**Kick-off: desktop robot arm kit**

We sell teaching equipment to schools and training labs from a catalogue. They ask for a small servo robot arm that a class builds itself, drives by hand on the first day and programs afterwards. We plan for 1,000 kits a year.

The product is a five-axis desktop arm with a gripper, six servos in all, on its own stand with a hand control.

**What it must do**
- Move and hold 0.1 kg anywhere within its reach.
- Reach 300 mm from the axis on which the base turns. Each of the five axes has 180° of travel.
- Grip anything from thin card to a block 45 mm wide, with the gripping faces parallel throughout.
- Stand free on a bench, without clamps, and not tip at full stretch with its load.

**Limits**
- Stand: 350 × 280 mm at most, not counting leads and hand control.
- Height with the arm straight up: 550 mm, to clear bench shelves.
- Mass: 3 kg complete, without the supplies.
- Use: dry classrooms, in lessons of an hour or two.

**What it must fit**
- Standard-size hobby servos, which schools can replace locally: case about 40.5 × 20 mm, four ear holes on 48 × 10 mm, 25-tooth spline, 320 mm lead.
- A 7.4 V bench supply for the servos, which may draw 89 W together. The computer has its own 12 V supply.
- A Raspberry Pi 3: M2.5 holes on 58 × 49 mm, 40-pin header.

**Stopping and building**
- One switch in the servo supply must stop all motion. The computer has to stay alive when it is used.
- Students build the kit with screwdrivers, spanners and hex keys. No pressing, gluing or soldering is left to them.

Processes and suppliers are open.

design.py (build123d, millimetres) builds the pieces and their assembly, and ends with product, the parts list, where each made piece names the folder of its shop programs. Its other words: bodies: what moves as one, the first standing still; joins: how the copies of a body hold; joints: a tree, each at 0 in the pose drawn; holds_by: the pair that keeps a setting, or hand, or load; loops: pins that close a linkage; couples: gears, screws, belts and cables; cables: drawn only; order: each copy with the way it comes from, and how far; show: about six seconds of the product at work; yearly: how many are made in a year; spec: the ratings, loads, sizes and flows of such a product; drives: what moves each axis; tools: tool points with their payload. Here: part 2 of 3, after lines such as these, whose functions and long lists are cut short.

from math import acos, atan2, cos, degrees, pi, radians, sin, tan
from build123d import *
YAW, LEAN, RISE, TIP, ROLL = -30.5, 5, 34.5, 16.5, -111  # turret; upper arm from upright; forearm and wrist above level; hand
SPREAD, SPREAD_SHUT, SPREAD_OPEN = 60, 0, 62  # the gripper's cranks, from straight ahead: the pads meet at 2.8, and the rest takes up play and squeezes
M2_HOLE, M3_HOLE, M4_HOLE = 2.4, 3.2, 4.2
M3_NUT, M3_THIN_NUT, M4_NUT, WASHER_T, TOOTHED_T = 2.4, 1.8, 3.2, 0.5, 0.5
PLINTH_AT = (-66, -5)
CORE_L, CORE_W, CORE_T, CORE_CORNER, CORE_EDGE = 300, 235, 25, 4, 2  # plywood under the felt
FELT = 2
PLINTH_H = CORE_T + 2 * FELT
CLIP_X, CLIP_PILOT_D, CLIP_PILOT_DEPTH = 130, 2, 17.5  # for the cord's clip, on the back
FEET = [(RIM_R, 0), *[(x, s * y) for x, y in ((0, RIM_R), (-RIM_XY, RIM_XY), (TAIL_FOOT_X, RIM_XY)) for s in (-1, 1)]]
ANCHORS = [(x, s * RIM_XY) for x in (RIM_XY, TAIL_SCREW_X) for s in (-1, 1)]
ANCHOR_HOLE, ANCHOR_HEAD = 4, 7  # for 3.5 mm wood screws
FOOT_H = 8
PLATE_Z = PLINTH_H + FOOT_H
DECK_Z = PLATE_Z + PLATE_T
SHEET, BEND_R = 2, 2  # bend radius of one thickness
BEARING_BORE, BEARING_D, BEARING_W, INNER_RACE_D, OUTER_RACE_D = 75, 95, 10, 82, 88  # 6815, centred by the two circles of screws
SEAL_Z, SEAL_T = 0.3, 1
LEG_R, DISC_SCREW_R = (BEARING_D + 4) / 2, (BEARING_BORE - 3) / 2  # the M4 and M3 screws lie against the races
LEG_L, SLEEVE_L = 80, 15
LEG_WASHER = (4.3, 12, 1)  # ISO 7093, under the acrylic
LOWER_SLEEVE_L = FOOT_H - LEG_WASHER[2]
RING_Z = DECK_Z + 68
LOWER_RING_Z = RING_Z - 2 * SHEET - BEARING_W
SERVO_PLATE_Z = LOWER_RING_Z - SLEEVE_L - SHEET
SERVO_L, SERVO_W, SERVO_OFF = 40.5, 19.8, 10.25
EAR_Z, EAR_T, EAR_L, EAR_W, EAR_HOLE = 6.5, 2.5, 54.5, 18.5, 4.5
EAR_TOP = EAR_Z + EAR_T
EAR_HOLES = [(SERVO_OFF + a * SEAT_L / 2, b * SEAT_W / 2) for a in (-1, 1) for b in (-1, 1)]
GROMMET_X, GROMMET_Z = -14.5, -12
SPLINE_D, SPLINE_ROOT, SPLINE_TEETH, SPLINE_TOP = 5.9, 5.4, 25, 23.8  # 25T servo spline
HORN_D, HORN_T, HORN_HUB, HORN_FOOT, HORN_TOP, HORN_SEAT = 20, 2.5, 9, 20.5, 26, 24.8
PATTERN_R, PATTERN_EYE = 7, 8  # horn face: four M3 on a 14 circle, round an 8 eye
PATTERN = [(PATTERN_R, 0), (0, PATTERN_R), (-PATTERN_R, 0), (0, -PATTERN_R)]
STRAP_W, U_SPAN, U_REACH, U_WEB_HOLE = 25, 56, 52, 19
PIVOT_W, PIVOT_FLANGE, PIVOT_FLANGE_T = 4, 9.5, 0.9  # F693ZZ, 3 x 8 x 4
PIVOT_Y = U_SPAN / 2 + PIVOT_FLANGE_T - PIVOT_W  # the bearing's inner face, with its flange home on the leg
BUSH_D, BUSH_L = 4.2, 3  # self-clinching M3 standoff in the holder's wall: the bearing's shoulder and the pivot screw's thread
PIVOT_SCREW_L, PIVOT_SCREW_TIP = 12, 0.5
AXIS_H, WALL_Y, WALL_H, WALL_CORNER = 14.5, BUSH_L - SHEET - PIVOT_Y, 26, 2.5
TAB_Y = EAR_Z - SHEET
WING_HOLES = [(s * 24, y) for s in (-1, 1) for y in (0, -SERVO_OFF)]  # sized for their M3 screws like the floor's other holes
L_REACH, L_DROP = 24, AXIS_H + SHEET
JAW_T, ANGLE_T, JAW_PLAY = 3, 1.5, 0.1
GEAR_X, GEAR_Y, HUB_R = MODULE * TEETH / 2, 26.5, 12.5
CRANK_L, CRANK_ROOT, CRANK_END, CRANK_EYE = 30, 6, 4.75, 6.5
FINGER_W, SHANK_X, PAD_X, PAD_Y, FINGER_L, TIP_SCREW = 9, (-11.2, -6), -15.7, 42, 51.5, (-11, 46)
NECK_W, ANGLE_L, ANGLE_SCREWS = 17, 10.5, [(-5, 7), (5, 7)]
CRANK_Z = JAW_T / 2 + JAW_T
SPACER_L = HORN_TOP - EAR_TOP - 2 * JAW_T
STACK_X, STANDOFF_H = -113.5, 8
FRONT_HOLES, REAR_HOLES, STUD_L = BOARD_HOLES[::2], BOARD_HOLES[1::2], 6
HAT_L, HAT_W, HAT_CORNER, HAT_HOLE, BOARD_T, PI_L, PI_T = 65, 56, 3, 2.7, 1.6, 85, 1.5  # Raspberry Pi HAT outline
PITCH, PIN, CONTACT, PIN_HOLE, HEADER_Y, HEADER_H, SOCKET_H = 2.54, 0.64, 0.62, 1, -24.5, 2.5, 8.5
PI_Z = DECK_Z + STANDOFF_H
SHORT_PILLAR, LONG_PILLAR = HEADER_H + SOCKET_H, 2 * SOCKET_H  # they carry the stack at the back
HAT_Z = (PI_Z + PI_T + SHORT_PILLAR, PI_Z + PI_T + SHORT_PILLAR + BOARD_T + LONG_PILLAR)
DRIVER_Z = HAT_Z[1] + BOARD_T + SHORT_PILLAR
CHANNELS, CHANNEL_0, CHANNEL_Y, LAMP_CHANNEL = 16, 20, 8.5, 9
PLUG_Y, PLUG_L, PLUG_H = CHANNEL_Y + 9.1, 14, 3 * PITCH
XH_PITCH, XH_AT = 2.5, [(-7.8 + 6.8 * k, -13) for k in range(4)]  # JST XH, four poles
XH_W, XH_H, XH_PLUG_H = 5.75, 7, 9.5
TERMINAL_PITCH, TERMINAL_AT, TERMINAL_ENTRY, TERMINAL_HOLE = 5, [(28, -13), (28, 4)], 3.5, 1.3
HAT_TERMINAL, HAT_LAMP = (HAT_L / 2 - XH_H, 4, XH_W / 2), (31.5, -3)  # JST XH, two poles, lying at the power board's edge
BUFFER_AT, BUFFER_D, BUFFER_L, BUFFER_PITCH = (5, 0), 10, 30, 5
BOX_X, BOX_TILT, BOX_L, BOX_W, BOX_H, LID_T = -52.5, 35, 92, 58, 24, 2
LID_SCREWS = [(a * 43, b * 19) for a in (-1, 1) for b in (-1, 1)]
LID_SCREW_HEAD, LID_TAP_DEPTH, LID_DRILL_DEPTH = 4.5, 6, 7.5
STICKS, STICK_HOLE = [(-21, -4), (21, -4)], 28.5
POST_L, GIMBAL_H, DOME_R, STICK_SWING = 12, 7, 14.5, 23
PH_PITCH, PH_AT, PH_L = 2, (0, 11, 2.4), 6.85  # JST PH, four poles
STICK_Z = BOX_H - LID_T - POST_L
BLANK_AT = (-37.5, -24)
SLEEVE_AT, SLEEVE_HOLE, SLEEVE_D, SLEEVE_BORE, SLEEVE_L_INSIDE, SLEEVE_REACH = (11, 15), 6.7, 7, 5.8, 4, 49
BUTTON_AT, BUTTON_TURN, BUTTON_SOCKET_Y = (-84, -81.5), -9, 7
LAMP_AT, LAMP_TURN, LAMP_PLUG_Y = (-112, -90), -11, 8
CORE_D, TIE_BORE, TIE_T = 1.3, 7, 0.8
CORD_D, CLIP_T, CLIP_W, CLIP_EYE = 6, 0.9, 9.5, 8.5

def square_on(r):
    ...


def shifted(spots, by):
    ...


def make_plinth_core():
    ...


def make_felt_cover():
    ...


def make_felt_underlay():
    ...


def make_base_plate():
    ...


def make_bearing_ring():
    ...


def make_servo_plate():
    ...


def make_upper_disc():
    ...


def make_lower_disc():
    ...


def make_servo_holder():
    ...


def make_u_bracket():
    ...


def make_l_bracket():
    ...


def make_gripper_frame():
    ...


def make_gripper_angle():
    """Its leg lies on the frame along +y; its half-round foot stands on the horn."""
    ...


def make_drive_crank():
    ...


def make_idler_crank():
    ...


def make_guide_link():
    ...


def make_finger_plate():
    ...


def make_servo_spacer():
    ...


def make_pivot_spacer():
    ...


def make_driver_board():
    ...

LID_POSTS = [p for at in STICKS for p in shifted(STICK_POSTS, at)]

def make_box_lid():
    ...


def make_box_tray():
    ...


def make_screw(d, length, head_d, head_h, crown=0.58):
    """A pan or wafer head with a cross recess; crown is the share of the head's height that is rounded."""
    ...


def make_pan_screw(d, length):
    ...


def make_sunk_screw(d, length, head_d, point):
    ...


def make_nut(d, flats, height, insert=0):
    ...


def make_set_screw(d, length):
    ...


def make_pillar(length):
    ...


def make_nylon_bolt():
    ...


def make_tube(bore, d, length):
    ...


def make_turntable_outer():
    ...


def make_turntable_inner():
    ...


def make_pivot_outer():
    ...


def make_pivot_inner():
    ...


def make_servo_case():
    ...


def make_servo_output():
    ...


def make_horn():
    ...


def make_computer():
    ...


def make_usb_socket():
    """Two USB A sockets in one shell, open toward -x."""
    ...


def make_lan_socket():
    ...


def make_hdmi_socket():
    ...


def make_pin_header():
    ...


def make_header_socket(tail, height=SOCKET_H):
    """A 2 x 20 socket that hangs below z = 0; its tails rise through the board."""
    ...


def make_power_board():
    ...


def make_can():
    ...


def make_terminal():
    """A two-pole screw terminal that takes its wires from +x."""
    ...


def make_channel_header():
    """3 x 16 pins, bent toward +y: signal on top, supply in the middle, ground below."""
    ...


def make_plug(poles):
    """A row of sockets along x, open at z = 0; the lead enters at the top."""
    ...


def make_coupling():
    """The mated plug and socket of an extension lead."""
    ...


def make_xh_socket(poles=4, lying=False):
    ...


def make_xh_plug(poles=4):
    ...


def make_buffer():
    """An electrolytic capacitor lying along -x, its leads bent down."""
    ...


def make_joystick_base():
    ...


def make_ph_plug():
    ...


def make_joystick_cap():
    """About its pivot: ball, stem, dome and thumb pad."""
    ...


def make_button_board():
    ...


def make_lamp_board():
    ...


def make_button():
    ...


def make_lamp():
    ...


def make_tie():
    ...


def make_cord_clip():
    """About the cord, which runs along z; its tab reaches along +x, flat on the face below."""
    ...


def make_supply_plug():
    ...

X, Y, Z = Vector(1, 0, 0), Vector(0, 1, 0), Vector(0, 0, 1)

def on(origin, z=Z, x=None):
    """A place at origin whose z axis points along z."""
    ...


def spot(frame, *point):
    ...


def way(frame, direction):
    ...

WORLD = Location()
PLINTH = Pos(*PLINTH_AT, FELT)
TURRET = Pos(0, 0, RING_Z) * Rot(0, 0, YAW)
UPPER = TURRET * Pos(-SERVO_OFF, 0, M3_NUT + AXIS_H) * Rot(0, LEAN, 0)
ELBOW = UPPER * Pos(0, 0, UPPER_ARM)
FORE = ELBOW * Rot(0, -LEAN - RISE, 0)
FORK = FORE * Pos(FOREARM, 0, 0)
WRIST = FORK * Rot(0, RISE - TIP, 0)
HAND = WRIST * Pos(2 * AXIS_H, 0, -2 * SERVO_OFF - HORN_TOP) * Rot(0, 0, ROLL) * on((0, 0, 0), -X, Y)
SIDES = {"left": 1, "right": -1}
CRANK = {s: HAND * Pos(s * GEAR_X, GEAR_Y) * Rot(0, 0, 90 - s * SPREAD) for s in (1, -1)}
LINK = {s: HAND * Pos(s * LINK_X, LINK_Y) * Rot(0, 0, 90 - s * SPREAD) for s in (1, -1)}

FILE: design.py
FINGER = {s: CRANK[s] * Pos(CRANK_L, 0) * Rot(0, 0, s * SPREAD - 90) for s in (1, -1)}

SHOULDER_HOLDER = TURRET * on((0, 0, M3_NUT), Z, -X)
ELBOW_HOLDER = FORE * on((SERVO_OFF, 0, AXIS_H), -Z, -X)
WRIST_HOLDER = WRIST * on((AXIS_H, 0, -SERVO_OFF), -X, Z)
ROLL_HOLDER = WRIST * on((AXIS_H, -SERVO_OFF, -2 * SERVO_OFF), X, -Y)
BASE_SERVO = Pos(0, 0, LOWER_RING_Z - HORN_TOP)
SHOULDER_SERVO, ELBOW_SERVO, WRIST_SERVO = (h * on((SERVO_OFF, 0, AXIS_H), Y, -X) for h in (SHOULDER_HOLDER, ELBOW_HOLDER, WRIST_HOLDER))
ROLL_SERVO = ROLL_HOLDER * on((-SERVO_OFF, 0, AXIS_H), Y, X)
GRIP_SERVO = HAND * Pos(GEAR_X, GEAR_Y, CRANK_Z - HORN_TOP)

PI = Pos(STACK_X, 0, PI_Z + PI_T)  # the boards' upper faces
HATS = [Pos(STACK_X, 0, z + BOARD_T) for z in HAT_Z]
DRIVER = Pos(STACK_X, 0, DRIVER_Z + BOARD_T)
BUTTON = Pos(*BUTTON_AT, PLINTH_H + BOARD_T) * Rot(0, 0, BUTTON_TURN)
LAMP = Pos(*LAMP_AT, PLINTH_H + BOARD_T) * Rot(0, 0, LAMP_TURN)
EDGE_R = CORE_EDGE + FELT
BOX_FOOT = PLINTH_AT[1] - CORE_W / 2 + CORE_EDGE - (EDGE_R + (PLINTH_H - EDGE_R) * cos(radians(BOX_TILT))) / sin(radians(BOX_TILT))
BOX = Pos(BOX_X, BOX_FOOT, 0) * Rot(BOX_TILT, 0, 0) * Pos(0, BOX_W / 2, 0)
SLEEVE = BOX * on((SLEEVE_AT[0], BOX_W / 2 - LID_T - SLEEVE_L_INSIDE, SLEEVE_AT[1]), Y)

# ---------------------------------------------------------------- every copy's seat, and the order of assembly
# No thread locker: nylon patches lock the arm's screws, and lock nuts or toothed washers hold where a bearing or a reamed hole would scrape a patch off.
# The nuts under the servo plate lock against the upper sleeves.
# Each leg is drawn onto the acrylic with 0.2 N m (10 MPa under the nut, 2.5 under the washer) and locked by its second nut; its lower sleeve stands on the felt, which keeps it on the screw but may let it slacken: to be tested.

PLACES, BODIES, JOINS, SERVOS = {}, {"base": []}, [], {}


def seat(piece, body, *places):
    """Gives the piece a copy at each place, on that body, and returns their names."""
    before = len(PLACES.setdefault(piece, []))
    PLACES[piece] += places
    names = [f"{piece}-{before + k + 1}" for k in range(len(places))]
    BODIES.setdefault(body, []).extend(names)
    return names


def put(copies, frame=None, *moves):
    """A step of assembly; the moves lead from the copies' seats outward."""
    if not moves:
        return {"put": copies}
    moves = [way(frame, m) for m in moves]
    return {"put": copies, "path": moves} if len(moves) > 1 else {"put": copies, "from": moves[0].normalized(), "travel": round(moves[0].length)}


def fit(piece, body, frame, spots, z, side=1, moves=None, corner=X):
    """Seats fasteners at height z of the frame, facing up or down, and brings them in from that side."""
    copies = seat(piece, body, *[frame * on((x, y, z), Z * side, corner) for x, y in spots])
    return put(copies, frame, *(moves or [Z * side * 20]))


def group(name, *steps):
    return {"group": name, "steps": list(steps)}


def join(how, host, copies):
    JOINS.extend([copy, host, how] for copy in copies)
    return copies


def servo(axis, case, case_body, horn, horn_body):
    """A servo with its horn screwed on, built aside."""
    SERVOS[axis] = seat("Servo case", case_body, case) + seat("Servo output", horn_body, horn)
    return group(axis + " servo", put(SERVOS[axis]), put(seat("Horn", horn_body, horn), horn, Z * 10), fit("Wafer screw", horn_body, horn, [(0, 0)], HORN_SEAT))


def mounted_servo(axis, holder, case, case_body, horn, horn_body):
    """The servo is bolted into its holder while nothing stands before its ears."""
    away = way(case.inverse() * holder, Z * 40)
    return [servo(axis, case, case_body, horn, horn_body), put([f"@{axis} servo"], holder, Z * 35), fit("Ear screw", case_body, case, EAR_HOLES, EAR_TOP),
            fit("Nut M4", case_body, case, EAR_HOLES[:2], TAB_Y, -1, [Z * -4, X * -35], corner=Y),
            fit("Nut M4", case_body, case, EAR_HOLES[2:], TAB_Y, -1, [Z * -4, away], corner=Y)]


def pitch_holder(axis, holder, case, body):
    """A bare holder, with its bush clinched into the wall."""
    copy = seat("Servo holder", body, holder)
    return group(f"{axis} holder", put(copy), put(join("press", copy[0], seat("Pivot bush", body, case * on((0, 0, WALL_Y + SHEET), -Z))), case, Z * 10))


def fork(axis, place, body, case, case_body):
    """A bare U, with the bearing pressed home to its flange over an anvil between the legs."""
    copy, face = seat("U bracket", body, place), case * on((0, 0, -PIVOT_Y), -Z)
    rings = seat("Pivot inner ring", case_body, face) + join("press", copy[0], seat("Pivot outer ring", body, face))
    return group(f"{axis} fork", put(copy), put(rings, face, Z * 15))


def pitch_screws(case, case_body, horn, fork_body):
    """With the U slid over horn and bush: the pivot screw goes in through the bearing, and its key holds it while the nut is tightened."""
    return [fit("Pivot screw", case_body, case, [(0, 0)], WALL_Y + SHEET + PIVOT_SCREW_TIP - PIVOT_SCREW_L, -1),
            fit("Lock nut", case_body, case, [(0, 0)], -PIVOT_Y - PIVOT_W, -1), fit("Wafer screw", fork_body, horn, PATTERN, HORN_TOP + SHEET)]


def turntable():
    legs, disc_screws, horn = square_on(LEG_R), square_on(DISC_SCREW_R), BASE_SERVO * Rot(0, 0, YAW)
    under = LOWER_RING_Z - RING_Z
    SERVOS["base"] = seat("Servo case", "base", BASE_SERVO) + seat("Servo output", "turret", horn)
    bearing = Pos(0, 0, LOWER_RING_Z + SHEET)
    return [
        group("lower disc", put(seat("Lower disc", "turret", TURRET * Pos(0, 0, under))), put(seat("Horn", "turret", horn), WORLD, Z * -10),
              fit("Toothed washer", "turret", horn, PATTERN[::2], HORN_TOP + SHEET), fit("Screw M3x6", "turret", horn, PATTERN[::2], HORN_TOP + SHEET + TOOTHED_T),
              fit("Wafer screw", "turret", horn, PATTERN[1::2], HORN_TOP + SHEET)),
        group("base drive", put(SERVOS["base"]), put(seat("Servo plate", "base", Pos(0, 0, SERVO_PLATE_Z)), WORLD, Z * 20),
              fit("Ear screw", "base", BASE_SERVO, EAR_HOLES, EAR_TOP + SHEET), fit("Nut M4", "base", BASE_SERVO, EAR_HOLES, EAR_Z, -1, [Z * -8, Y * 30], corner=Y)),
        pitch_holder("shoulder", SHOULDER_HOLDER, SHOULDER_SERVO, "turret"),
        group("upper disc", put(["@shoulder holder"]), fit("Screw M3x10", "turret", SHOULDER_HOLDER, WING_HOLES, SHEET, 1, [Z * 35]),
              fit("Nut M3", "turret", SHOULDER_HOLDER, WING_HOLES, 0, -1), put(seat("Upper disc", "turret", TURRET * on((0, 0, -SHEET), Z, -X)), WORLD, Z * -15),
              fit("Nut M3", "turret", SHOULDER_HOLDER, WING_HOLES, -M3_NUT - SHEET, -1)),
        group("turntable", put(seat("Bearing ring", "base", Pos(0, 0, RING_Z - SHEET))), fit("Leg screw", "base", WORLD, legs, RING_Z, 1, [Z * 90]),
              put(seat("Turntable outer ring", "base", bearing) + seat("Turntable inner ring", "turret", bearing)
                  + seat("Turntable seal", "base", *[bearing * Pos(0, 0, z) for z in (SEAL_Z, BEARING_W - SEAL_Z - SEAL_T)]), WORLD, Z * -90),
              put(seat("Bearing ring", "base", Pos(0, 0, LOWER_RING_Z)), WORLD, Z * -80), fit("Upper sleeve", "base", WORLD, legs, LOWER_RING_Z, -1, [Z * -80]),
              put(["@lower disc"], WORLD, Z * -80), put(["@base drive"], WORLD, Z * -80),
              fit("Wafer screw", "turret", horn, [(0, 0)], HORN_SEAT, 1, [Z * 30]), put(["@upper disc"], WORLD, Z * 20),
              fit("Screw M3x20", "turret", TURRET, disc_screws, 0, 1, [Z * 45]),
              *[fit("Lock nut", "turret", TURRET, [p], under, -1, [Z * -7, Vector(p)]) for p in disc_screws],
              # The servo hangs on its horn and centres its plate, which is clamped only now
              fit("Nut M4", "base", WORLD, legs, SERVO_PLATE_Z, -1, [Z * -60]),
              fit("Nut M4", "base", WORLD, legs, DECK_Z + 2 * M4_NUT, -1, [Z * -25], corner=Y), fit("Nut M4", "base", WORLD, legs, DECK_Z + M4_NUT, -1))]


def computer():
    """At the front, screws from above; at the back, screws from below, which the first pillars take."""
    front, rear, left = shifted(FRONT_HOLES, (STACK_X, 0)), shifted(REAR_HOLES, (STACK_X, 0)), HAT_L / 2 - PI_L - 2
    parts = (seat("Computer", "base", PI * Pos(0, 0, -PI_T)) + seat("Pin header", "base", PI * Pos(0, HEADER_Y)) + seat("USB socket", "base", PI * Pos(left, -19), PI * Pos(left, -1))
             + seat("LAN socket", "base", PI * Pos(left, 17.75)) + seat("HDMI socket", "base", PI * Pos(0.5, HAT_W / 2 + 1.5)))
    return [fit("Screw M2.5x20", "base", WORLD, rear, PLATE_Z, -1, [Z * -30]), fit("Standoff", "base", WORLD, [*front, *rear], DECK_Z), put(parts, WORLD, Z * 80),
            fit("Short pillar", "base", PI, REAR_HOLES, 0), fit("Screw M2.5x20", "base", PI, FRONT_HOLES, 0, 1, [Z * 30]), fit("Nut M2.5", "base", WORLD, front, PLATE_Z, -1)]


def stand():
    core, legs = seat("Plinth core", "base", PLINTH), square_on(LEG_R)
    return [
        *turntable(),
        group("plate", put(seat("Base plate", "base", Pos(0, 0, PLATE_Z))), fit("Foot", "base", WORLD, FEET, PLATE_Z, -1), fit("Screw M3x12", "base", WORLD, FEET, DECK_Z), *computer(),
              put(["@turntable"], WORLD, Z * 20), fit("Leg washer", "base", WORLD, legs, PLATE_Z, -1), fit("Lower sleeve", "base", WORLD, legs, PLATE_Z - LEG_WASHER[2], -1)),
        group("plinth", put(core), put(join("glue", core[0], seat("Felt cover", "base", PLINTH)), WORLD, Z * 35),
              put(join("glue", core[0], seat("Felt underlay", "base", Pos(*PLINTH_AT, 0))), WORLD, Z * -10)),
        put(["@plinth"]), fit("Anchor spacer", "base", WORLD, ANCHORS, PLINTH_H), put(["@plate"], WORLD, Z * 30),
        fit("Wood screw", "base", WORLD, ANCHORS, DECK_Z, 1, [Z * 45])]


def arm():
    web, neck, elbow_eye = UPPER * Pos(0, 0, U_REACH), FORK * on((-U_REACH, 0, 0), X, Z), ELBOW_HOLDER * Pos(-SERVO_OFF, 0, 0)
    shoulder_horn, elbow_horn, wrist_horn = UPPER * on((0, 0, 0), -Y), ELBOW * on((0, 0, 0), Y), FORK * on((0, 0, 0), Y)
    cross = [(PATTERN_R, -SERVO_OFF), (0, -SERVO_OFF - PATTERN_R), (-SERVO_OFF, PATTERN_R), (-SERVO_OFF - PATTERN_R, 0)]
    return [
        *mounted_servo("shoulder", SHOULDER_HOLDER, SHOULDER_SERVO, "turret", shoulder_horn, "upper arm"),
        fork("shoulder", web * on((0, 0, 0), -Z), "upper arm", SHOULDER_SERVO, "turret"), fork("elbow", web, "upper arm", ELBOW_SERVO, "forearm"),
        group("upper arm", put(["@shoulder fork"]), put(["@elbow fork"], web, Z * 10), fit("Screw M3x8", "upper arm", web, PATTERN, SHEET, 1, [Z * 70]),
              fit("Nut M3", "upper arm", web, PATTERN, -SHEET, -1, [Z * -70])),
        put(["@upper arm"], UPPER, Z * 40), *pitch_screws(SHOULDER_SERVO, "turret", shoulder_horn, "upper arm"),
        fork("wrist pitch", neck, "forearm", WRIST_SERVO, "wrist"), pitch_holder("elbow", ELBOW_HOLDER, ELBOW_SERVO, "forearm"),
        group("forearm", put(["@wrist pitch fork"]), put(seat("L bracket", "forearm", neck * on((L_DROP, 0, 0), -X, Y)), neck, Z * -10),
              fit("Washer", "forearm", neck, PATTERN, SHEET, 1, [Z * 70]), fit("Screw M3x8", "forearm", neck, PATTERN, SHEET + WASHER_T, 1, [Z * 70]),
              fit("Nut M3", "forearm", neck, PATTERN, -SHEET, -1, [Z * -45]),
              put(["@elbow holder"], FORE, Z * -50), fit("Toothed washer", "forearm", elbow_eye, PATTERN, SHEET, 1, [Z * 35]),
              fit("Long wafer screw", "forearm", elbow_eye, PATTERN, SHEET + TOOTHED_T, 1, [Z * 35]),
              fit("Nut M3", "forearm", elbow_eye, PATTERN, -SHEET, -1), *mounted_servo("elbow", ELBOW_HOLDER, ELBOW_SERVO, "forearm", elbow_horn, "upper arm")),
        put(["@forearm"], UPPER, Z * 45), *pitch_screws(ELBOW_SERVO, "forearm", elbow_horn, "upper arm"),
        pitch_holder("wrist pitch", WRIST_HOLDER, WRIST_SERVO, "wrist"),
        group("wrist", put(["@wrist pitch holder"]), put(seat("Servo holder", "wrist", ROLL_HOLDER), WRIST, X * 10),
              fit("Wafer screw", "wrist", WRIST_HOLDER, cross, SHEET, 1, [Z * 35]), fit("Thin nut M3", "wrist", WRIST_HOLDER, cross, -SHEET, -1, [Z * -35]),
              *mounted_servo("wrist pitch", WRIST_HOLDER, WRIST_SERVO, "wrist", wrist_horn, "forearm"),
              *mounted_servo("wrist roll", ROLL_HOLDER, ROLL_SERVO, "wrist", HAND * on((0, -HORN_TOP, 0), Y), "hand")),
        put(["@wrist"], WRIST, X * 50), *pitch_screws(WRIST_SERVO, "wrist", wrist_horn, "forearm")]


def jaw(name, s):
    """A finger of two plates, hung on its crank and on two guide links."""
    finger, links, crank = f"{name} finger", f"{name} links", f"{name} crank"
    top = CRANK_Z - JAW_PLAY
    bottom = top - 2 * JAW_T
    back = bottom - JAW_PLAY - JAW_T
    plates = seat("Finger plate", finger, *[FINGER[s] * on((0, 0, z - JAW_T * (s > 0)), Z * s, X * s) for z in (top, top - JAW_T)])
    tip, ends = [(s * TIP_SCREW[0], TIP_SCREW[1])], [(0, 0), (CRANK_L, 0)]
    return [
        group(finger, put(plates[:1]), put(plates[1:], HAND, Z * -10), fit("Screw M3x10", finger, FINGER[s], tip, top), fit("Nut M3", finger, FINGER[s], tip, bottom, -1)),
        put([f"@{finger}"], HAND, Y * 40), fit("Screw M3x18", crank, CRANK[s], ends[1:], CRANK_Z + JAW_T, 1, [Z * 25]),
        fit("Lock nut", crank, CRANK[s], ends[1:], bottom - JAW_PLAY, -1, [Z * -50]),
        fit("Pivot spacer", links, LINK[s], ends[:1], JAW_T / 2), put(seat("Guide link", links, LINK[s] * Pos(0, 0, CRANK_Z)), HAND, Z * 15),
        fit("Screw M3x18", links, LINK[s], ends, CRANK_Z + JAW_T, 1, [Z * 25]), put(seat("Guide link", links, LINK[s] * Pos(0, 0, back)), HAND, Z * -50),
        fit("Lock nut", links, LINK[s], ends, back - JAW_PLAY, -1, [Z * -50])]


def gripper():
    horn, leg = CRANK[1] * Pos(0, 0, CRANK_Z - HORN_TOP), JAW_T / 2 + ANGLE_T
    SERVOS["gripper"] = seat("Servo case", "hand", GRIP_SERVO) + seat("Servo output", "left crank", horn)
    return [
        group("gripper", put(seat("Gripper frame", "hand", HAND * Pos(0, 0, -JAW_T / 2))), fit("Servo spacer", "hand", GRIP_SERVO, EAR_HOLES, EAR_TOP + SPACER_L, -1),
              fit("Toothed washer", "hand", GRIP_SERVO, EAR_HOLES, EAR_TOP + SPACER_L + JAW_T),
              fit("Long wafer screw", "hand", GRIP_SERVO, EAR_HOLES, EAR_TOP + SPACER_L + JAW_T + TOOTHED_T), put(SERVOS["gripper"], HAND, Z * -25),
              fit("Washer", "hand", GRIP_SERVO, EAR_HOLES, EAR_Z, -1, [Z * -9, Y * -30]), fit("Screw M3x8", "hand", GRIP_SERVO, EAR_HOLES, EAR_Z - WASHER_T, -1, [Z * -9, Y * -30]),
              put(seat("Horn", "left crank", horn), HAND, Z * 15), fit("Wafer screw", "left crank", horn, [(0, 0)], HORN_SEAT),
              put(seat("Drive crank", "left crank", CRANK[1] * Pos(0, 0, CRANK_Z)), HAND, Z * 15),
              fit("Toothed washer", "left crank", horn, PATTERN[::2], HORN_TOP + JAW_T), fit("Screw M3x6", "left crank", horn, PATTERN[::2], HORN_TOP + JAW_T + TOOTHED_T),
              fit("Pivot spacer", "right crank", CRANK[-1], [(0, 0)], JAW_T / 2), put(seat("Idler crank", "right crank", CRANK[-1] * Pos(0, 0, CRANK_Z)), HAND, Z * 15),
              fit("Screw M3x14", "right crank", CRANK[-1], [(0, 0)], CRANK_Z + JAW_T, 1, [Z * 25]),
              fit("Lock nut", "right crank", CRANK[-1], [(0, 0)], -JAW_T / 2 - JAW_PLAY, -1, [Z * -50]),
              *[step for name, s in SIDES.items() for step in jaw(name, s)]),
        put(seat("Gripper angle", "hand", *[HAND * on((0, 0, s * JAW_T / 2), Z * s, X * s) for s in (1, -1)]), HAND, Y * 15),
        fit("Wafer screw", "hand", HAND * on((0, 0, 0), Y), PATTERN[1::2], ANGLE_T), put(["@gripper"], HAND, Y * 25),
        fit("Screw M3x10", "hand", HAND, ANGLE_SCREWS, leg), fit("Nut M3", "hand", HAND, ANGLE_SCREWS, -leg, -1, [Z * -50])]


def boards():
    gpio, steps, below, terminals = Pos(0, HEADER_Y, 0), [], "Pin header-1", []
    for hat, inlet, pillar in zip(HATS, HAT_INLETS, ("Long pillar", "Short pillar")):
        if hat is HATS[1]:
            below, = join("press", below, seat("Stacking socket", "base", hat * gpio * Pos(0, 0, -BOARD_T - SOCKET_H)))
            steps += [put([below], WORLD, Z * 60)]
        below, = join("press", below, seat("Power board socket", "base", hat * gpio * Pos(0, 0, -BOARD_T)))
        terminals += seat("Power board terminal", "base", inlet)
        steps += [put(seat("Power board", "base", hat * Pos(0, 0, -BOARD_T)) + [below, terminals[-1]]
                      + seat("Power board capacitor", "base", hat * Pos(-29, -17), hat * Pos(-29, -10)), WORLD, Z * 70),
                  fit(pillar, "base", hat, REAR_HOLES, 0)]
    board, = seat("Driver board", "base", DRIVER * Pos(0, 0, -BOARD_T))
    socket = join("solder", board, join("press", below, seat("Driver socket", "base", DRIVER * gpio * Pos(0, 0, -BOARD_T))))
    header, inputs = seat("Channel header", "base", DRIVER), seat("Lead socket", "base", *[DRIVER * Pos(*at) for at in XH_AT])
    parts = header + inputs + seat("Supply terminal", "base", *[DRIVER * Pos(*at) for at in TERMINAL_AT]) + seat("Buffer capacitor", "base", DRIVER * Pos(*BUFFER_AT))
    plugs = [join("press", host, seat("Lead plug", "base", DRIVER * Pos(*at)))[0] for host, at in zip(inputs, XH_AT[:3])]
    feeds = [join("press", host, seat("Power board plug", "base", inlet))[0] for host, inlet in zip(terminals, HAT_INLETS)]
    outputs = seat("Servo plug", "base", *CHANNEL) + seat("Lamp signal plug", "base", LAMP_SIGNALS) + seat("Lamp ground plug", "base", LAMP_GROUND)
    return [*steps, group("driver", put([board]), put(socket, WORLD, Z * -15), put(join("solder", board, parts), WORLD, Z * 15)), put(["@driver"], WORLD, Z * 50),
            fit("Nut M2.5", "base", DRIVER, REAR_HOLES, 0),
            *[put([plug], WORLD, Y * 20) for plug in join("press", header[0], outputs)],
            put(plugs, WORLD, Z * 15), put(feeds, WORLD, X * 8)]


def controls():
    # The box is a hand control: nothing fastens it, and it leans on the plinth when it is put down.
    lid, = seat("Box lid", "base", BOX)
    sleeve, = join("press", lid, seat("Lead sleeve", "base", SLEEVE))
    sticks = []
    for name, at, plug in zip(SIDES, STICKS, STICK_PLUGS):
        module = seat("Joystick", "base", BOX * Pos(*at, STICK_Z)) + seat("Joystick cap", f"{name} stick", BOX * Pos(*at, STICK_Z + GIMBAL_H))
        sticks += [put(module, BOX, Z * -45), put(join("press", module[0], seat("Joystick plug", "base", plug)), BOX, Y * 12.2, Z * -40)]
    button, socket = seat("Button board", "base", BUTTON * Pos(0, 0, -BOARD_T)), seat("Button socket", "base", BUTTON_SOCKET)
    lamp = seat("Lamp board", "base", LAMP * Pos(0, 0, -BOARD_T))
    join("rests", "Felt cover-1", button + lamp)
    return [
        group("joystick box", put([lid]), fit("Joystick post", "base", BOX, LID_POSTS, BOX_H - LID_T, -1, [Z * -30]), fit("Screw M2x6", "base", BOX, LID_POSTS, BOX_H),
              fit("Nylon bolt", "base", BOX, [BLANK_AT], BOX_H), fit("Nut M2", "base", BOX, [BLANK_AT], BOX_H - LID_T, -1, [Z * -30]),
              *sticks, fit("Screw M2x6", "base", BOX, LID_POSTS, STICK_Z - BOARD_T, -1), put([sleeve], BOX, Y * 15),
              {"put": join("tie", sleeve, seat("Cable tie", "base", SLEEVE * Pos(0, 0, SLEEVE_L_INSIDE - 2.2))), "in_place": "tied"},
              put(seat("Box tray", "base", BOX), BOX, Z * -30), fit("Lid screw", "base", BOX, LID_SCREWS, BOX_H)),
        put(["@joystick box"], BOX, Z * 40),
        put(button + socket + seat("Button", "base", BUTTON * Pos(0, -3)), WORLD, Z * 30), put(join("press", socket[0], seat("Lead plug", "base", BUTTON_SOCKET)), WORLD, Z * 15),
        put(lamp + seat("Lamp", "base", LAMP * Pos(0, 1.5)), WORLD, Z * 30), put(join("press", lamp[0], seat("Lamp plug", "base", LAMP_PLUG)), LAMP, Y * 7, Z * 30)]


# ---------------------------------------------------------------- leads

CHANNEL = [DRIVER * on((CHANNEL_0 - PITCH * k, PLUG_Y, PLUG_H / 2), Y, Z) for k in range(6)]
LAMP_SIGNALS, LAMP_GROUND = (DRIVER * on((CHANNEL_0 - PITCH * (LAMP_CHANNEL + k), PLUG_Y, PITCH * row), Y, -X) for k, row in ((1, 2.5), (3, 0.5)))
HAT_INLETS = [hat * on(HAT_TERMINAL, X, Z) for hat in HATS]
LAMP_PLUG = LAMP * on((0, LAMP_PLUG_Y, PITCH / 2), Y, X)
BUTTON_SOCKET = BUTTON * Pos(0, BUTTON_SOCKET_Y) * Rot(0, 0, 90)
STICK_PLUGS = [BOX * Pos(*at, STICK_Z) * on(PH_AT, Y) for at in STICKS]
CORD_CLIP = PLINTH * on((CLIP_X, CORE_W / 2 + FELT + CORD_D / 2 + CLIP_T, CORE_T / 2 - CLIP_EYE), -X, Z)
SUPPLY_PLUG = on((20, 130, 0), Z, Y)  # behind the plinth

# Ties and couplings: z runs along the leads, x across their cores.
FOREARM_TIE = FORE * on((74, 35, 9), -X, Z)
ARM_TIE = UPPER * on((11, 55, 66), (0.35, 0.35, -1), (0.85, 0.5, 0))
TAIL_TIE = on((-68, 44, 86), (-0.7, -0.1, 0.7), (0.7, 0, 0.7))
COUPLING = UPPER * on((22, 80, 29), (0.2, 0.3, -1), (-0.6, 0.8, 0))
LOW_COUPLINGS = [TURRET * Rot(0, 0, angle) * on((69, 0, -27), -Z, -Y) for angle in (86, 76, 66)]  # behind the turntable

RIBBON_TIES = [on((-192, -52, 52), (0.1, -0.85, -0.5), (0, -0.5, 0.85)), on((-125, -155, 4.4), (1, -0.1, 0), Y),
               on((-2, -139, 4.4), (1, 0.17, 0), (0, 0.6, 0.8)), on((108, -124, 4.4), (1, 0.08, 0), (0, 0.6, 0.8)),
               on((158, -158, 4.4), (0.4, -1, 0), -Z), on((74, -86, 67), (-0.75, 0.35, 0.55), (0.55, 0, 0.75))]
SERVO_CORES, EXTENSION_CORES = ("#6b3a26 plastic", "#d8231c plastic", "#f08020 plastic"), ("black plastic", "#d8231c plastic", "white plastic")
RIBBON_CORES, LAMP_CORES = ("white plastic",) * 4, ("#d8231c plastic", "#1fa090 plastic", "#5a86d8 plastic", "black plastic")


def via(body, frame, *points, across=None):
    """Points on a lead's way."""
    return [(body, spot(frame, *p), None, across and way(frame, across), None) for p in points]


def held(body, frame, z, sense=1, layer=0, pitch=None):
    """A point where a lead runs along the frame's z axis, its cores side by side along x."""
    return [(body, spot(frame, 0, layer * CORE_D, z), way(frame, Z * sense), way(frame, X), pitch)]


def tied(body, frame, layer, sense=1):
    return held(body, frame, -3 * sense, sense, layer) + held(body, frame, 3 * sense, sense, layer)


def plugged(frame, mouth, pitch=PITCH):
    return held("base", frame, mouth + 1.5, -1, pitch=pitch) + held("base", frame, mouth - 2, -1, pitch=pitch)


def backward(nodes):
    return [(body, p, along and -along, across, pitch) for body, p, along, across, pitch in nodes[::-1]]


def grommet(body, case):
    mouth = case * on((GROMMET_X, 0, GROMMET_Z), -X, Y)
    return held(body, mouth, -3) + held(body, mouth, 1.5)


def lead(colours, *parts, d=CORE_D):
    """One cable for each core of a flat lead, which twists evenly between the points where it is held. Its cores enter every plug in the order of the poles."""
    nodes = [node for part in parts for node in part]
    points, last = [n[1] for n in nodes], len(nodes) - 1
    ways = [(n[2] or (points[min(k + 1, last)] - points[k]).normalized() + (points[k] - points[max(k - 1, 0)]).normalized()).normalized() for k, n in enumerate(nodes)]
    across, since = [nodes[0][3] or Z], 0
    for k in range(1, len(nodes)):
        carried = across[-1] - (ways[k] + ways[k - 1]) * (across[-1].dot(ways[k]) / (1 + ways[k].dot(ways[k - 1])))
        across.append(carried)
        if nodes[k][3]:
            twist = degrees(atan2(carried.cross(nodes[k][3]).dot(ways[k]), carried.dot(nodes[k][3])))
            if abs(twist) > 90 and not nodes[k][4]:
                twist -= 180 if twist > 0 else -180
            for j in range(since + 1, k + 1):
                across[j] = across[j].rotate(Axis((0, 0, 0), ways[j]), twist * (j - since) / (k - since))
            since = k
    return [{"d": d, "finish": colour, "through": [[n[0], p + a * (n[4] or d) * (c - (len(colours) - 1) / 2), w] for n, p, a, w in zip(nodes, points, across, ways)]}
            for c, colour in enumerate(colours)]


def servo_leads():
    def forearm(layer):
        """From the forearm's tie in a bow beside the elbow, which is the slack for its range."""
        y = 36 + 1.5 * layer
        return (tied("forearm", FOREARM_TIE, layer) + via("forearm", FORE, (54, y + 4, 9), (32, y + 17, 9), (9, y + 26, 3))
                + via("upper arm", UPPER, (-2 + 2 * layer, y + 27, 93), (5 + 2 * layer, y + 18, 78)))

    def hanging(layer, point, coupling):
        return tied("upper arm", ARM_TIE, layer) + via("upper arm", UPPER, point, across=(0.85, 0.5, 0)) + coupled("turret", coupling, -14, -1)

    def coupled(body, coupling, *depths):
        return [node for z in depths for node in held(body, coupling, z, pitch=PITCH)]

    def home(k):
        """In a loop on the felt behind the turntable, which is the slack for base and shoulder."""
        x = STACK_X + CHANNEL_0 - PITCH * k
        return (via("base", WORLD, (40 + 2 * k, 78 + 2 * k, 37), (14, 97 + 2.5 * k, 32), (-20, 93 + 2.5 * k, 34), (-42, 74 + 2 * k, 50), (-56, 54 + 2 * k, 70)) + tied("base", TAIL_TIE, 3.5 - k)
                + via("base", WORLD, (-82, 38 + 1.5 * k, 94), (x + 6, 38 + 1.2 * k, 97.5)) + plugged(CHANNEL[k], PLUG_L))

    extensions = [lead(EXTENSION_CORES, coupled("turret", coupling, 1, 14), via("turret", coupling, (0, -3, 23)), home(k)) for k, coupling in enumerate(LOW_COUPLINGS, 2)]
    return [
        *lead(SERVO_CORES, grommet("base", BASE_SERVO), via("base", WORLD, (-32, -5, 56), (-50, -8, 54), (-68, 4, 53), (-76, 22, 62), (-78, 33, 86), (-87, 39, 97.5)),
              plugged(CHANNEL[0], PLUG_L)),
        *lead(SERVO_CORES, grommet("turret", SHOULDER_SERVO), via("turret", TURRET, (-33, 14, 12)), via("turret", TURRET, (-35, 23, 3.5), (-34, 36, 4), across=X),
              via("turret", TURRET, (-30, 57, 4), (-28, 69, -14), (-28, 74, -45)),
              via("base", WORLD, (-22, 84, 52), (-46, 68, 72), (-63, 49, 98), (-73, 40, 96), (-82, 39, 94), (-90, 39.5, 97.5)), plugged(CHANNEL[1], PLUG_L)),
        *lead(SERVO_CORES, grommet("forearm", ELBOW_SERVO), via("forearm", FORE, (-25, -5, -2)), via("upper arm", UPPER, (-24, 20, 82), (-15, 38, 75), (2, 49, 74)),
              hanging(1.5, (14, 63, 30), LOW_COUPLINGS[0])),
        *lead(SERVO_CORES, grommet("wrist", WRIST_SERVO), via("wrist", WRIST, (-1, -9, 20), (-2, -1, 21.5), (-3, 11, 21.5)),
              via("forearm", FORE, (97, 24, 20), (90, 33, 16)), forearm(-1), hanging(0.5, (21, 69, 21), LOW_COUPLINGS[1])),
        *lead(SERVO_CORES, grommet("wrist", ROLL_SERVO), via("wrist", WRIST, (23, 24, -6), (14, 33, 1), (1, 37, 7)), forearm(0),
              hanging(-0.5, (28, 69, 22), LOW_COUPLINGS[2])),
        *lead(SERVO_CORES, grommet("hand", GRIP_SERVO), via("hand", GRIP_SERVO, (-21, -2, -8), (-21, -8, 0), (-19, -17, 4), (-19, -25, 5)),
              via("wrist", WRIST, (10, 16, -44), (6, 29, -34), (-1, 37, -15)), forearm(1), tied("upper arm", ARM_TIE, -1.5),
              via("upper arm", UPPER, (17, 68, 53)), coupled("upper arm", COUPLING, -14, -1)),
        *[core for extension in extensions for core in extension],
        *lead(EXTENSION_CORES, coupled("upper arm", COUPLING, 1, 14), via("turret", UPPER, (26, 81, -4), (23, 74, -32), (21, 73, -60)), home(5))]


def control_leads():
    leads, ties = [], RIBBON_TIES
    for k, layer in enumerate((-0.5, 0.5)):
        inside = [(2, 21.5, 17), (-12, 23, 15)] if k == 0 else [(16, 20, 13)]
        leads += lead(
            RIBBON_CORES, backward(plugged(DRIVER * Pos(*XH_AT[k]) * Rot(0, 0, 90), 8, XH_PITCH)), via("base", WORLD, (-128 + 4 * k, -15, 108 + 2.5 * k)),
            via("base", WORLD, (-155 - 3 * k, -28 + 2 * k, 91 + 4 * k), (-178 - 3 * k, -38 + k, 71 + 3 * k), across=(0.65, -0.35, -0.65)), tied("base", ties[0], layer),
            via("base", WORLD, (-183 - 3 * k, -75, 40), (-169 - 8 * k, -98, 40 - 3 * k), (-163 - 2 * k, -131, 33), (-152, -145 - 2 * k, 13), (-139, -152, 4 + 2 * k)),
            tied("base", ties[1], layer), via("base", WORLD, (-98, -155, 2.5 + 1.4 * k), (-50, -148, 3 + 1.4 * k)), tied("base", ties[2], layer),
            via("base", WORLD, (53, -131 - 1.4 * k, 4)), tied("base", ties[3], layer), via("base", WORLD, (133, -125 - 1.4 * k, 5), (148, -141 - k, 5)),
            tied("base", ties[4], layer - 1), held("base", ties[4] * Pos(0, 0, 12), 0, 1, 2 * layer - 3.5), held("base", ties[4] * on((0, 0, 17 - 1.4 * k), Y), 0),
            held("base", ties[4] * Pos(0, 0, 12), 0, -1, 3.5 - 2 * layer), tied("base", ties[4], 1 - layer, -1),
            via("base", WORLD, (130, -120 - 1.4 * k, 15), (99, -100 - 1.4 * k, 37)), tied("base", ties[5], layer),
            via("base", WORLD, (54, -75 - k, 81 - 3 * k), (22, -68 - 4 * k, 89 - 7 * k), (-11, -72 - 2 * k, 86 - 3 * k), (-33, -77 - k, 79 - k)),
            held("base", SLEEVE, SLEEVE_REACH + 2, -1, layer), held("base", SLEEVE, 0, -1, layer), via("base", BOX, *inside, across=None if k else Z), plugged(STICK_PLUGS[k], PH_L, PH_PITCH))
    leads += lead(
        RIBBON_CORES, backward(plugged(DRIVER * Pos(*XH_AT[2]) * Rot(0, 0, 90), 8, XH_PITCH)),
        via("base", WORLD, (-112, -9, 110), (-118, 1, 110), (-114, 16, 106), (-113, 32, 104)), via("base", WORLD, (-112, 48, 90), (-104, 67, 46), (-99, 60, 33), (-94, 40, 32)),
        via("base", WORLD, (-72, -25, 32.5), (-74, -57, 33), (-77, -65, 38), (-81, -70, 44)), plugged(BUTTON_SOCKET * Rot(0, 0, 90), 8, XH_PITCH))
    lamp = lead(
        LAMP_CORES, backward(plugged(LAMP_PLUG, PLUG_L)),
        via("base", WORLD, (-103, -62, 33), (-88, -60, 33), (-82, -46, 33), (-98, 0, 33), (-124, 45, 33), (-126, 63, 35), (-125, 66, 50), (-122, 50, 84), (-120, 39, 96)),
        plugged(LAMP_SIGNALS * Pos(PITCH / 2, 0), PLUG_L))
    lamp[-1]["through"][-3:] = [["base", spot(LAMP_GROUND, 0, 0, PLUG_L + z), -Y] for z in (1.5, -2)]  # the black core parts from the others
    return leads + lamp


def supply_leads():
    split, mouth = on((-58, -15, 66), (-0.85, 0, 0.5), Y), SUPPLY_PLUG * on((0, 0, 5), Y)
    cord = via("base", WORLD, (-38, -13, 55), (-20, -7, 47), (-7, -3, 37), (14, 6, 33), (50, 22, 32.8), (80, 32, 33), (91, 37, 28), (92, 46, 14), (91, 70, 4),
               (91, 112, 4), (82, 121, 5))
    servos = DRIVER * on((TERMINAL_AT[0][0] + 3.8, TERMINAL_AT[0][1], TERMINAL_ENTRY), X, Y)
    lower, upper = (inlet * Rot(0, 0, 90) for inlet in HAT_INLETS)
    logic, power = ["#e8c020 plastic", "black plastic"], ["#d8231c plastic", "black plastic"]
    return [
        *lead(["#77787a plastic"], held("base", split, 0, -1), cord, held("base", CORD_CLIP, -6), held("base", CORD_CLIP, 6), via("base", WORLD, (42, 124, 5.5)),
              held("base", mouth, -4), held("base", mouth, 4), d=CORD_D),
        *lead(power, held("base", split, 0), via("base", WORLD, (-66, -12, 80), (-69, -12, 94)), plugged(servos, -1, TERMINAL_PITCH), d=2.2),
        *lead(logic, held("base", split, 0), via("base", WORLD, (-66, -9, 69), (-68, 0, 67.5)), plugged(lower, XH_PLUG_H, XH_PITCH), d=1.4),
        *lead(logic, held("base", split, 0), via("base", WORLD, (-65, -9, 75), (-68, 0, 83)), plugged(upper, XH_PLUG_H, XH_PITCH), d=1.4)]


def dressing():
    ties = seat("Cable tie", "forearm", FOREARM_TIE) + seat("Cable tie", "upper arm", ARM_TIE * Rot(0, 0, -90)) + seat("Cable tie", "base", TAIL_TIE, *RIBBON_TIES)
    couplings = seat("Lead coupling", "upper arm", COUPLING) + seat("Lead coupling", "turret", *LOW_COUPLINGS)
    tab = CORD_CLIP * on((CLIP_EYE, CLIP_T - CORD_D / 2, 0), Y)
    return [{"put": ties, "in_place": "tied"}, put(couplings, TURRET, Y * 30), put(seat("Supply plug", "base", SUPPLY_PLUG), WORLD, Y * 30),
            put(seat("Cord clip", "base", CORD_CLIP), WORLD, Y * 20), fit("Clip screw", "base", tab, [(0, 0)], 0, 1, [Z * 30])]


ORDER = [*stand(), *arm(), *gripper(), *boards(), *controls(), *dressing()]


def copies(name, shape):
    return [place * shape for place in PLACES[name]]


if __name__ == "__main__":
    assembly = Compound(children=[
        *copies("Plinth core", make_plinth_core()),  # Plinth core
        *copies("Felt cover", make_felt_cover()),  # Felt cover
        *copies("Felt underlay", make_felt_underlay()),  # Felt underlay
        *copies("Base plate", make_base_plate()),  # Base plate
        *copies("Bearing ring", make_bearing_ring()),  # Bearing ring
        *copies("Servo plate", make_servo_plate()),  # Servo plate
        *copies("Upper disc", make_upper_disc()),  # Upper disc
        *copies("Lower disc", make_lower_disc()),  # Lower disc
        *copies("Servo holder", make_servo_holder()),  # Servo holder
        *copies("U bracket", make_u_bracket()),  # U bracket
        *copies("L bracket", make_l_bracket()),  # L bracket
        *copies("Gripper frame", make_gripper_frame()),  # Gripper frame
        *copies("Gripper angle", make_gripper_angle()),  # Gripper angle
        *copies("Drive crank", make_drive_crank()),  # Drive crank
        *copies("Idler crank", make_idler_crank()),  # Idler crank
        *copies("Guide link", make_guide_link()),  # Guide link
        *copies("Finger plate", make_finger_plate()),  # Finger plate
        *copies("Servo spacer", make_servo_spacer()),  # Servo spacer
        *copies("Pivot spacer", make_pivot_spacer()),  # Pivot spacer
        *copies("Driver board", make_driver_board()),  # Driver board
        *copies("Box lid", make_box_lid()),  # Box lid
        *copies("Box tray", make_box_tray()),  # Box tray
        *copies("Servo case", make_servo_case()),  # Servo case
        *copies("Servo output", make_servo_output()),  # Servo output
        *copies("Horn", make_horn()),  # Horn
        *copies("Turntable outer ring", make_turntable_outer()),  # Turntable outer ring
        *copies("Turntable inner ring", make_turntable_inner()),  # Turntable inner ring
        *copies("Turntable seal", make_tube(INNER_RACE_D + 0.1, OUTER_RACE_D, SEAL_T)),  # Turntable seal
        *copies("Pivot outer ring", make_pivot_outer()),  # Pivot outer ring
        *copies("Pivot inner ring", make_pivot_inner()),  # Pivot inner ring
        *copies("Pivot bush", make_tube(3, BUSH_D, BUSH_L)),  # Pivot bush
        *copies("Toothed washer", make_tube(M3_HOLE, 6, TOOTHED_T)),  # Toothed washer
        *copies("Leg screw", make_pan_screw(4, LEG_L)),  # Leg screw
        *copies("Ear screw", make_pan_screw(4, 8)),  # Ear screw
        *copies("Wafer screw", make_screw(3, 6, 5.5, 1.1, 0.35)),  # Wafer screw
        *copies("Long wafer screw", make_screw(3, 8, 5.5, 1.1, 0.35)),  # Long wafer screw
        *copies("Pivot screw", make_set_screw(3, PIVOT_SCREW_L)),  # Pivot screw
        *copies("Screw M2x6", make_pan_screw(2, 6)),  # Screw M2x6
        *copies("Screw M2.5x20", make_pan_screw(2.5, 20)),  # Screw M2.5x20
        *copies("Screw M3x6", make_pan_screw(3, 6)),  # Screw M3x6
        *copies("Screw M3x8", make_pan_screw(3, 8)),  # Screw M3x8
        *copies("Screw M3x10", make_pan_screw(3, 10)),  # Screw M3x10
        *copies("Screw M3x12", make_pan_screw(3, 12)),  # Screw M3x12
        *copies("Screw M3x14", make_pan_screw(3, 14)),  # Screw M3x14
        *copies("Screw M3x18", make_pan_screw(3, 18)),  # Screw M3x18
        *copies("Screw M3x20", make_pan_screw(3, 20)),  # Screw M3x20
        *copies("Lid screw", make_sunk_screw(2, 6, LID_SCREW_HEAD, (0.8, 0.2))),  # Lid screw
        *copies("Wood screw", make_sunk_screw(3.5, 35, ANCHOR_HEAD, (0.15, 4.2))),  # Wood screw
        *copies("Clip screw", make_pan_screw(3, 20)),  # Clip screw
        *copies("Washer", make_tube(M3_HOLE, 7, WASHER_T)),  # Washer
        *copies("Leg washer", make_tube(*LEG_WASHER)),  # Leg washer
        *copies("Nylon bolt", make_nylon_bolt()),  # Nylon bolt
        *copies("Nut M2", make_nut(2, 4, 1.6)),  # Nut M2
        *copies("Nut M2.5", make_nut(2.5, 5, 2)),  # Nut M2.5
        *copies("Nut M3", make_nut(3, 5.5, M3_NUT)),  # Nut M3
        *copies("Nut M4", make_nut(4, 7, M4_NUT)),  # Nut M4
        *copies("Thin nut M3", make_nut(3, 5.5, M3_THIN_NUT)),  # Thin nut M3
        *copies("Lock nut", make_nut(3, 5.5, M3_NUT, 1.6)),  # Lock nut
        *copies("Upper sleeve", make_nut(4, 6, SLEEVE_L)),  # Upper sleeve
        *copies("Lower sleeve", make_nut(4, 6, LOWER_SLEEVE_L)),  # Lower sleeve
        *copies("Joystick post", make_nut(2, 3.5, POST_L)),  # Joystick post
        *copies("Foot", make_nut(3, 5.5, FOOT_H)),  # Foot
        *copies("Standoff", make_nut(2.5, 5, STANDOFF_H)),  # Standoff
        *copies("Short pillar", make_pillar(SHORT_PILLAR)),  # Short pillar
        *copies("Long pillar", make_pillar(LONG_PILLAR)),  # Long pillar
        *copies("Anchor spacer", make_tube(ANCHOR_HOLE, 7, FOOT_H)),  # Anchor spacer
        *copies("Computer", make_computer()),  # Computer
        *copies("Pin header", make_pin_header()),  # Pin header
        *copies("USB socket", make_usb_socket()),  # USB socket
        *copies("LAN socket", make_lan_socket()),  # LAN socket
        *copies("HDMI socket", make_hdmi_socket()),  # HDMI socket
        *copies("Power board", make_power_board()),  # Power board
        *copies("Power board socket", make_header_socket(8.5)),  # Power board socket
        *copies("Power board terminal", make_xh_socket(2, lying=True)),  # Power board terminal
        *copies("Power board plug", make_xh_plug(2)),  # Power board plug
        *copies("Power board capacitor", make_can()),  # Power board capacitor
        *copies("Stacking socket", make_header_socket(7)),  # Stacking socket
        *copies("Driver socket", make_header_socket(4, SHORT_PILLAR)),  # Driver socket
        *copies("Channel header", make_channel_header()),  # Channel header
        *copies("Lead socket", make_xh_socket()),  # Lead socket
        *copies("Lead plug", make_xh_plug()),  # Lead plug
        *copies("Supply terminal", make_terminal()),  # Supply terminal
        *copies("Buffer capacitor", make_buffer()),  # Buffer capacitor
        *copies("Servo plug", make_plug(3)),  # Servo plug
        *copies("Lamp plug", make_plug(4)),  # Lamp plug
        *copies("Lamp signal plug", make_plug(3)),  # Lamp signal plug
        *copies("Lamp ground plug", make_plug(1)),  # Lamp ground plug
        *copies("Lead coupling", make_coupling()),  # Lead coupling
        *copies("Supply plug", make_supply_plug()),  # Supply plug
        *copies("Joystick", make_joystick_base()),  # Joystick
        *copies("Joystick cap", make_joystick_cap()),  # Joystick cap
        *copies("Joystick plug", make_ph_plug()),  # Joystick plug
        *copies("Lead sleeve", make_tube(SLEEVE_BORE, SLEEVE_D, SLEEVE_REACH)),  # Lead sleeve
        *copies("Button board", make_button_board()),  # Button board
        *copies("Button socket", make_xh_socket()),  # Button socket
        *copies("Button", make_button()),  # Button
        *copies("Lamp board", make_lamp_board()),  # Lamp board
        *copies("Lamp", make_lamp()),  # Lamp
        *copies("Cable tie", make_tie()),  # Cable tie
        *copies("Cord clip", make_cord_clip()),  # Cord clip
    ])

BLACK, BRIGHT, PLATED = "#3e3e41 anodised aluminium", "aluminium", "nickel"
SERVO = "standard servo 21.5 kg cm, metal gears, 180 degrees, 5 to 7.4 V 2 A, lead 320 mm"
COMPUTER, POWER_HAT = "Raspberry Pi 3 Model B, 5 V 2.5 A", "power HAT, 6 to 36 V in, 5 V 3 A out through an ideal diode"
JOYSTICK, BUTTON_UNIT = "thumb joystick module, two 10k potentiometers, self-centring", "push button module 3.3 V"
LAMP_UNIT = "RGB LED module 3.3 V 6 mA, common cathode, without resistors"


def made(name, material, finish, **more):
    return {name: {"folder": name.lower().replace(" ", "_"), "material": material, "finish": finish, **more}}


def bought(name, finish, material, grams, *threads):
    return {"bought": name, "finish": finish, "material": material, "grams": grams, **({"threads": list(threads)} if threads else {})}


def thread(d, start, end, at=(0, 0), male=False):
    return {"male": male, "d": d, "pitch": {2: 0.4, 2.5: 0.45, 3: 0.5, 4: 0.7}[d], "from": [*at, start], "to": [*at, end]}


def hinge(name, parent, child, frame, axis, span=None):
    return {"name": name, "type": "hinge", "on": parent, "moves": child, "at": frame.position, "axis": way(frame, axis), **({"range": span} if span else {})}


def travel(middle):
    """A servo's 180 degrees, about its middle position."""
    return [middle - 90, middle + 90]


product = {
    "name": "Six-servo desktop robot arm",
    "yearly": 1000,
    "pieces": {
        **made("Plinth core", "plywood", "plywood"),
        **made("Felt cover", "felt", "#333335 felt"),
        **made("Felt underlay", "felt", "#333335 felt"),
        **made("Base plate", "acrylic", "#0c0c0d plastic"),
        **{k: v for name in ("Bearing ring", "Servo plate", "Upper disc", "Lower disc", "Servo holder", "U bracket", "L bracket") for k, v in made(name, "aluminium 5052-H32", BLACK).items()},
        **{k: v for name in ("Gripper frame", "Gripper angle", "Drive crank", "Idler crank", "Guide link", "Finger plate") for k, v in made(name, "aluminium 5052-H32", BRIGHT).items()},
        **made("Servo spacer", "aluminium 6061-T6", BRIGHT),
        **made("Pivot spacer", "aluminium 6061-T6", BRIGHT),
        **made("Driver board", "FR4", "black plastic"),
        **made("Box lid", "aluminium 6063-T6", BRIGHT),
        **made("Box tray", "aluminium 6063-T6", BRIGHT),
        "Servo case": bought(SERVO, "#38383b plastic", "PA6-GF30", 54),
        "Servo output": bought(SERVO, "brass", "brass", 6, thread(3, SPLINE_TOP, SPLINE_TOP - 6.5)),
        "Horn": bought("servo disc horn 25T, 20 mm", BRIGHT, "aluminium", 2.1, *[thread(3, HORN_TOP, HORN_TOP - HORN_T, p) for p in PATTERN]),
        "Turntable outer ring": bought("ball bearing 6815-2RS, 75 x 95 x 10", "steel", "bearing steel", 88),
        "Turntable inner ring": bought("ball bearing 6815-2RS, 75 x 95 x 10", "steel", "bearing steel", 58),
        "Turntable seal": bought("ball bearing 6815-2RS, 75 x 95 x 10", "black rubber", "rubber NBR", 1),
        "Pivot outer ring": bought("flanged ball bearing F693ZZ, 3 x 8 x 4", "steel", "bearing steel", 0.65),
        "Pivot inner ring": bought("flanged ball bearing F693ZZ, 3 x 8 x 4", "steel", "bearing steel", 0.3),
        "Toothed washer": bought("toothed lock washer M3, 6 mm", "steel", "steel", 0.1),
        "Leg screw": bought("pan-head screw JIS B1111 M4x80", PLATED, "steel", 7, thread(4, 0, -LEG_L, male=True)),
        "Ear screw": bought("pan-head screw JIS B1111 M4x8, nylon patch", PLATED, "steel", 1.3, thread(4, 0, -8, male=True)),
        "Wafer screw": bought("wafer-head screw M3x6, cross recess, nylon patch", PLATED, "steel", 0.45, thread(3, 0, -6, male=True)),
        "Long wafer screw": bought("wafer-head screw M3x8, cross recess", PLATED, "steel", 0.55, thread(3, 0, -8, male=True)),
        "Pivot screw": {"bought": f"ISO4026 M3x{PIVOT_SCREW_L}", "finish": PLATED},
        "Pivot bush": {"bought": f"STANDOFF M3x{BUSH_L}", "finish": "zinc steel"},
        **{f"Screw {size}": {"bought": f"ISO7045 {size}", "finish": PLATED} for size in ("M2x6", "M2.5x20", "M3x6", "M3x12", "M3x14", "M3x18", "M3x20")},
        **{f"Screw M3x{length}": bought(f"pan-head screw M3x{length}, cross recess, nylon patch", PLATED, "steel", grams, thread(3, 0, -length, male=True))
           for length, grams in ((8, 0.7), (10, 0.8))},
        "Lid screw": {"bought": "ISO10642 M2x6", "finish": PLATED},
        "Wood screw": {"bought": "WOOD 3.5x35", "finish": "brass"},
        "Clip screw": bought("pan-head wood screw 3x20", PLATED, "steel", 1, {**thread(3, 0, -20, male=True), "pitch": -1.35}),
        "Washer": {"bought": "ISO7089 M3", "finish": PLATED},
        "Leg washer": bought("large washer ISO 7093 M4, 4.3 x 12 x 1", PLATED, "steel", 0.8),
        "Nylon bolt": bought("nylon hexagon bolt M2x4", "#c8d0dc plastic", "PA6", 0.05, thread(2, 0, -4, male=True)),
        **{f"Nut {size}": {"bought": f"ISO4032 {size}", "finish": PLATED} for size in ("M2", "M2.5", "M3", "M4")},
        "Thin nut M3": bought("thin nut DIN 439 M3, 1.8 high", PLATED, "steel", 0.3, thread(3, 0, M3_THIN_NUT)),
        "Lock nut": {"bought": "ISO10511 M3", "finish": PLATED},
        "Upper sleeve": bought("brass hexagon spacer M4 x 15", "brass", "brass", 2.4, thread(4, 0, SLEEVE_L)),
        "Lower sleeve": bought("brass hexagon spacer M4 x 7", "brass", "brass", 1.1, thread(4, 0, LOWER_SLEEVE_L)),
        "Joystick post": bought("brass hexagon spacer M2 x 12", "brass", "brass", 0.8, thread(2, 0, POST_L)),
        "Foot": bought("nylon hexagon spacer M3 x 8", "white plastic", "PA6", 0.2, thread(3, 0, FOOT_H)),
        "Standoff": bought("nylon hexagon spacer M2.5 x 8", "white plastic", "PA6", 0.15, thread(2.5, 0, STANDOFF_H)),
        **{name: bought(f"brass pillar M2.5 x {length:g}, with stud", "brass", "brass", round(0.17 * length, 1), thread(2.5, 0, STUD_L + 1),
                        thread(2.5, length, length + STUD_L, male=True)) for name, length in (("Short pillar", SHORT_PILLAR), ("Long pillar", LONG_PILLAR))},
        "Anchor spacer": bought("nylon spacer 4 x 7 x 8", "black plastic", "PA6", 0.25),
        "Computer": bought(COMPUTER, "#2f8a55 plastic", "FR4", 22),
        "Pin header": bought(COMPUTER, "black plastic", "PBT-GF30", 3),
        "USB socket": bought(COMPUTER, PLATED, "steel", 5),
        "LAN socket": bought(COMPUTER, PLATED, "steel", 5),
        "HDMI socket": bought(COMPUTER, PLATED, "steel", 2),
        "Power board": bought(POWER_HAT, "#2f8a55 plastic", "FR4", 17),
        "Power board socket": bought(POWER_HAT, "#2a2a2c plastic", "PBT-GF30", 4),
        "Power board terminal": bought(POWER_HAT, "white plastic", "PA6", 0.4),
        "Power board plug": bought("JST XH plug XHP-2, 3 A", "white plastic", "PA6", 0.2),
        "Power board capacitor": bought(POWER_HAT, "aluminium", "aluminium", 0.3),
        "Stacking socket": bought("stacking header socket 2 x 20, 2.54 mm", "#2a2a2c plastic", "PBT-GF30", 4),
        "Driver socket": bought("header socket 2 x 20, 2.54 mm, 11 high", "#2a2a2c plastic", "PBT-GF30", 4),
        "Channel header": bought("right-angle pin header 3 x 16, 2.54 mm, 3 A", "#2a2a2c plastic", "PBT-GF30", 5),
        "Lead socket": bought("JST XH socket B4B-XH-A", "white plastic", "PA6", 0.5),
        "Lead plug": bought("JST XH plug XHP-4", "white plastic", "PA6", 0.4),
        "Supply terminal": bought("screw terminal, two poles, 5 mm, 16 A", "#7fcf9a plastic", "PA6", 2),
        "Buffer capacitor": bought("electrolytic capacitor 2200 uF 16 V, 10 x 30", "#9a9a9e plastic", "aluminium", 4),
        "Servo plug": bought("servo plug, three poles, 2.54 mm, 3 A", "#2a2a2c plastic", "PA6", 0.4),
        "Lamp plug": bought("jumper plug, four poles, 2.54 mm", "#2a2a2c plastic", "PA6", 0.5),
        "Lamp signal plug": bought("jumper plug, three poles, 2.54 mm", "#2a2a2c plastic", "PA6", 0.4),
        "Lamp ground plug": bought("jumper plug, one pole, 2.54 mm", "#2a2a2c plastic", "PA6", 0.15),
        "Lead coupling": bought("servo extension plug and socket, 3 A", "#2a2a2c plastic", "PA6", 1.2),
        "Supply plug": bought("supply plug, four poles, keyed, 15 A", "black plastic", "PA6", 8),
        "Joystick": bought(JOYSTICK, "white plastic", "FR4", 9),
        "Joystick cap": bought(JOYSTICK, "#505053 plastic", "ABS", 2.5),
        "Joystick plug": bought("JST PH plug PHR-4", "white plastic", "PA6", 0.2),
        "Lead sleeve": bought("silicone sleeve 7 x 5.8", "#66686a rubber", "silicone", 0.7),
        "Button board": bought(BUTTON_UNIT, "white plastic", "FR4", 1.4),
        "Button socket": bought(BUTTON_UNIT, "white plastic", "PA6", 0.5),
        "Button": bought(BUTTON_UNIT, "#38383b plastic", "PA6", 1),
        "Lamp board": bought(LAMP_UNIT, "#1c2a22 plastic", "FR4", 1.2),
        "Lamp": bought(LAMP_UNIT, "#60f090 plastic", "epoxy", 0.3),
        "Cable tie": bought("cable tie 2.5 mm", "#2a2a2c plastic", "PA6", 0.1),
        "Cord clip": bought("nylon P-clip 6 mm", "black plastic", "PA6", 0.6),
    },
    "bodies": BODIES,
    "joins": JOINS,
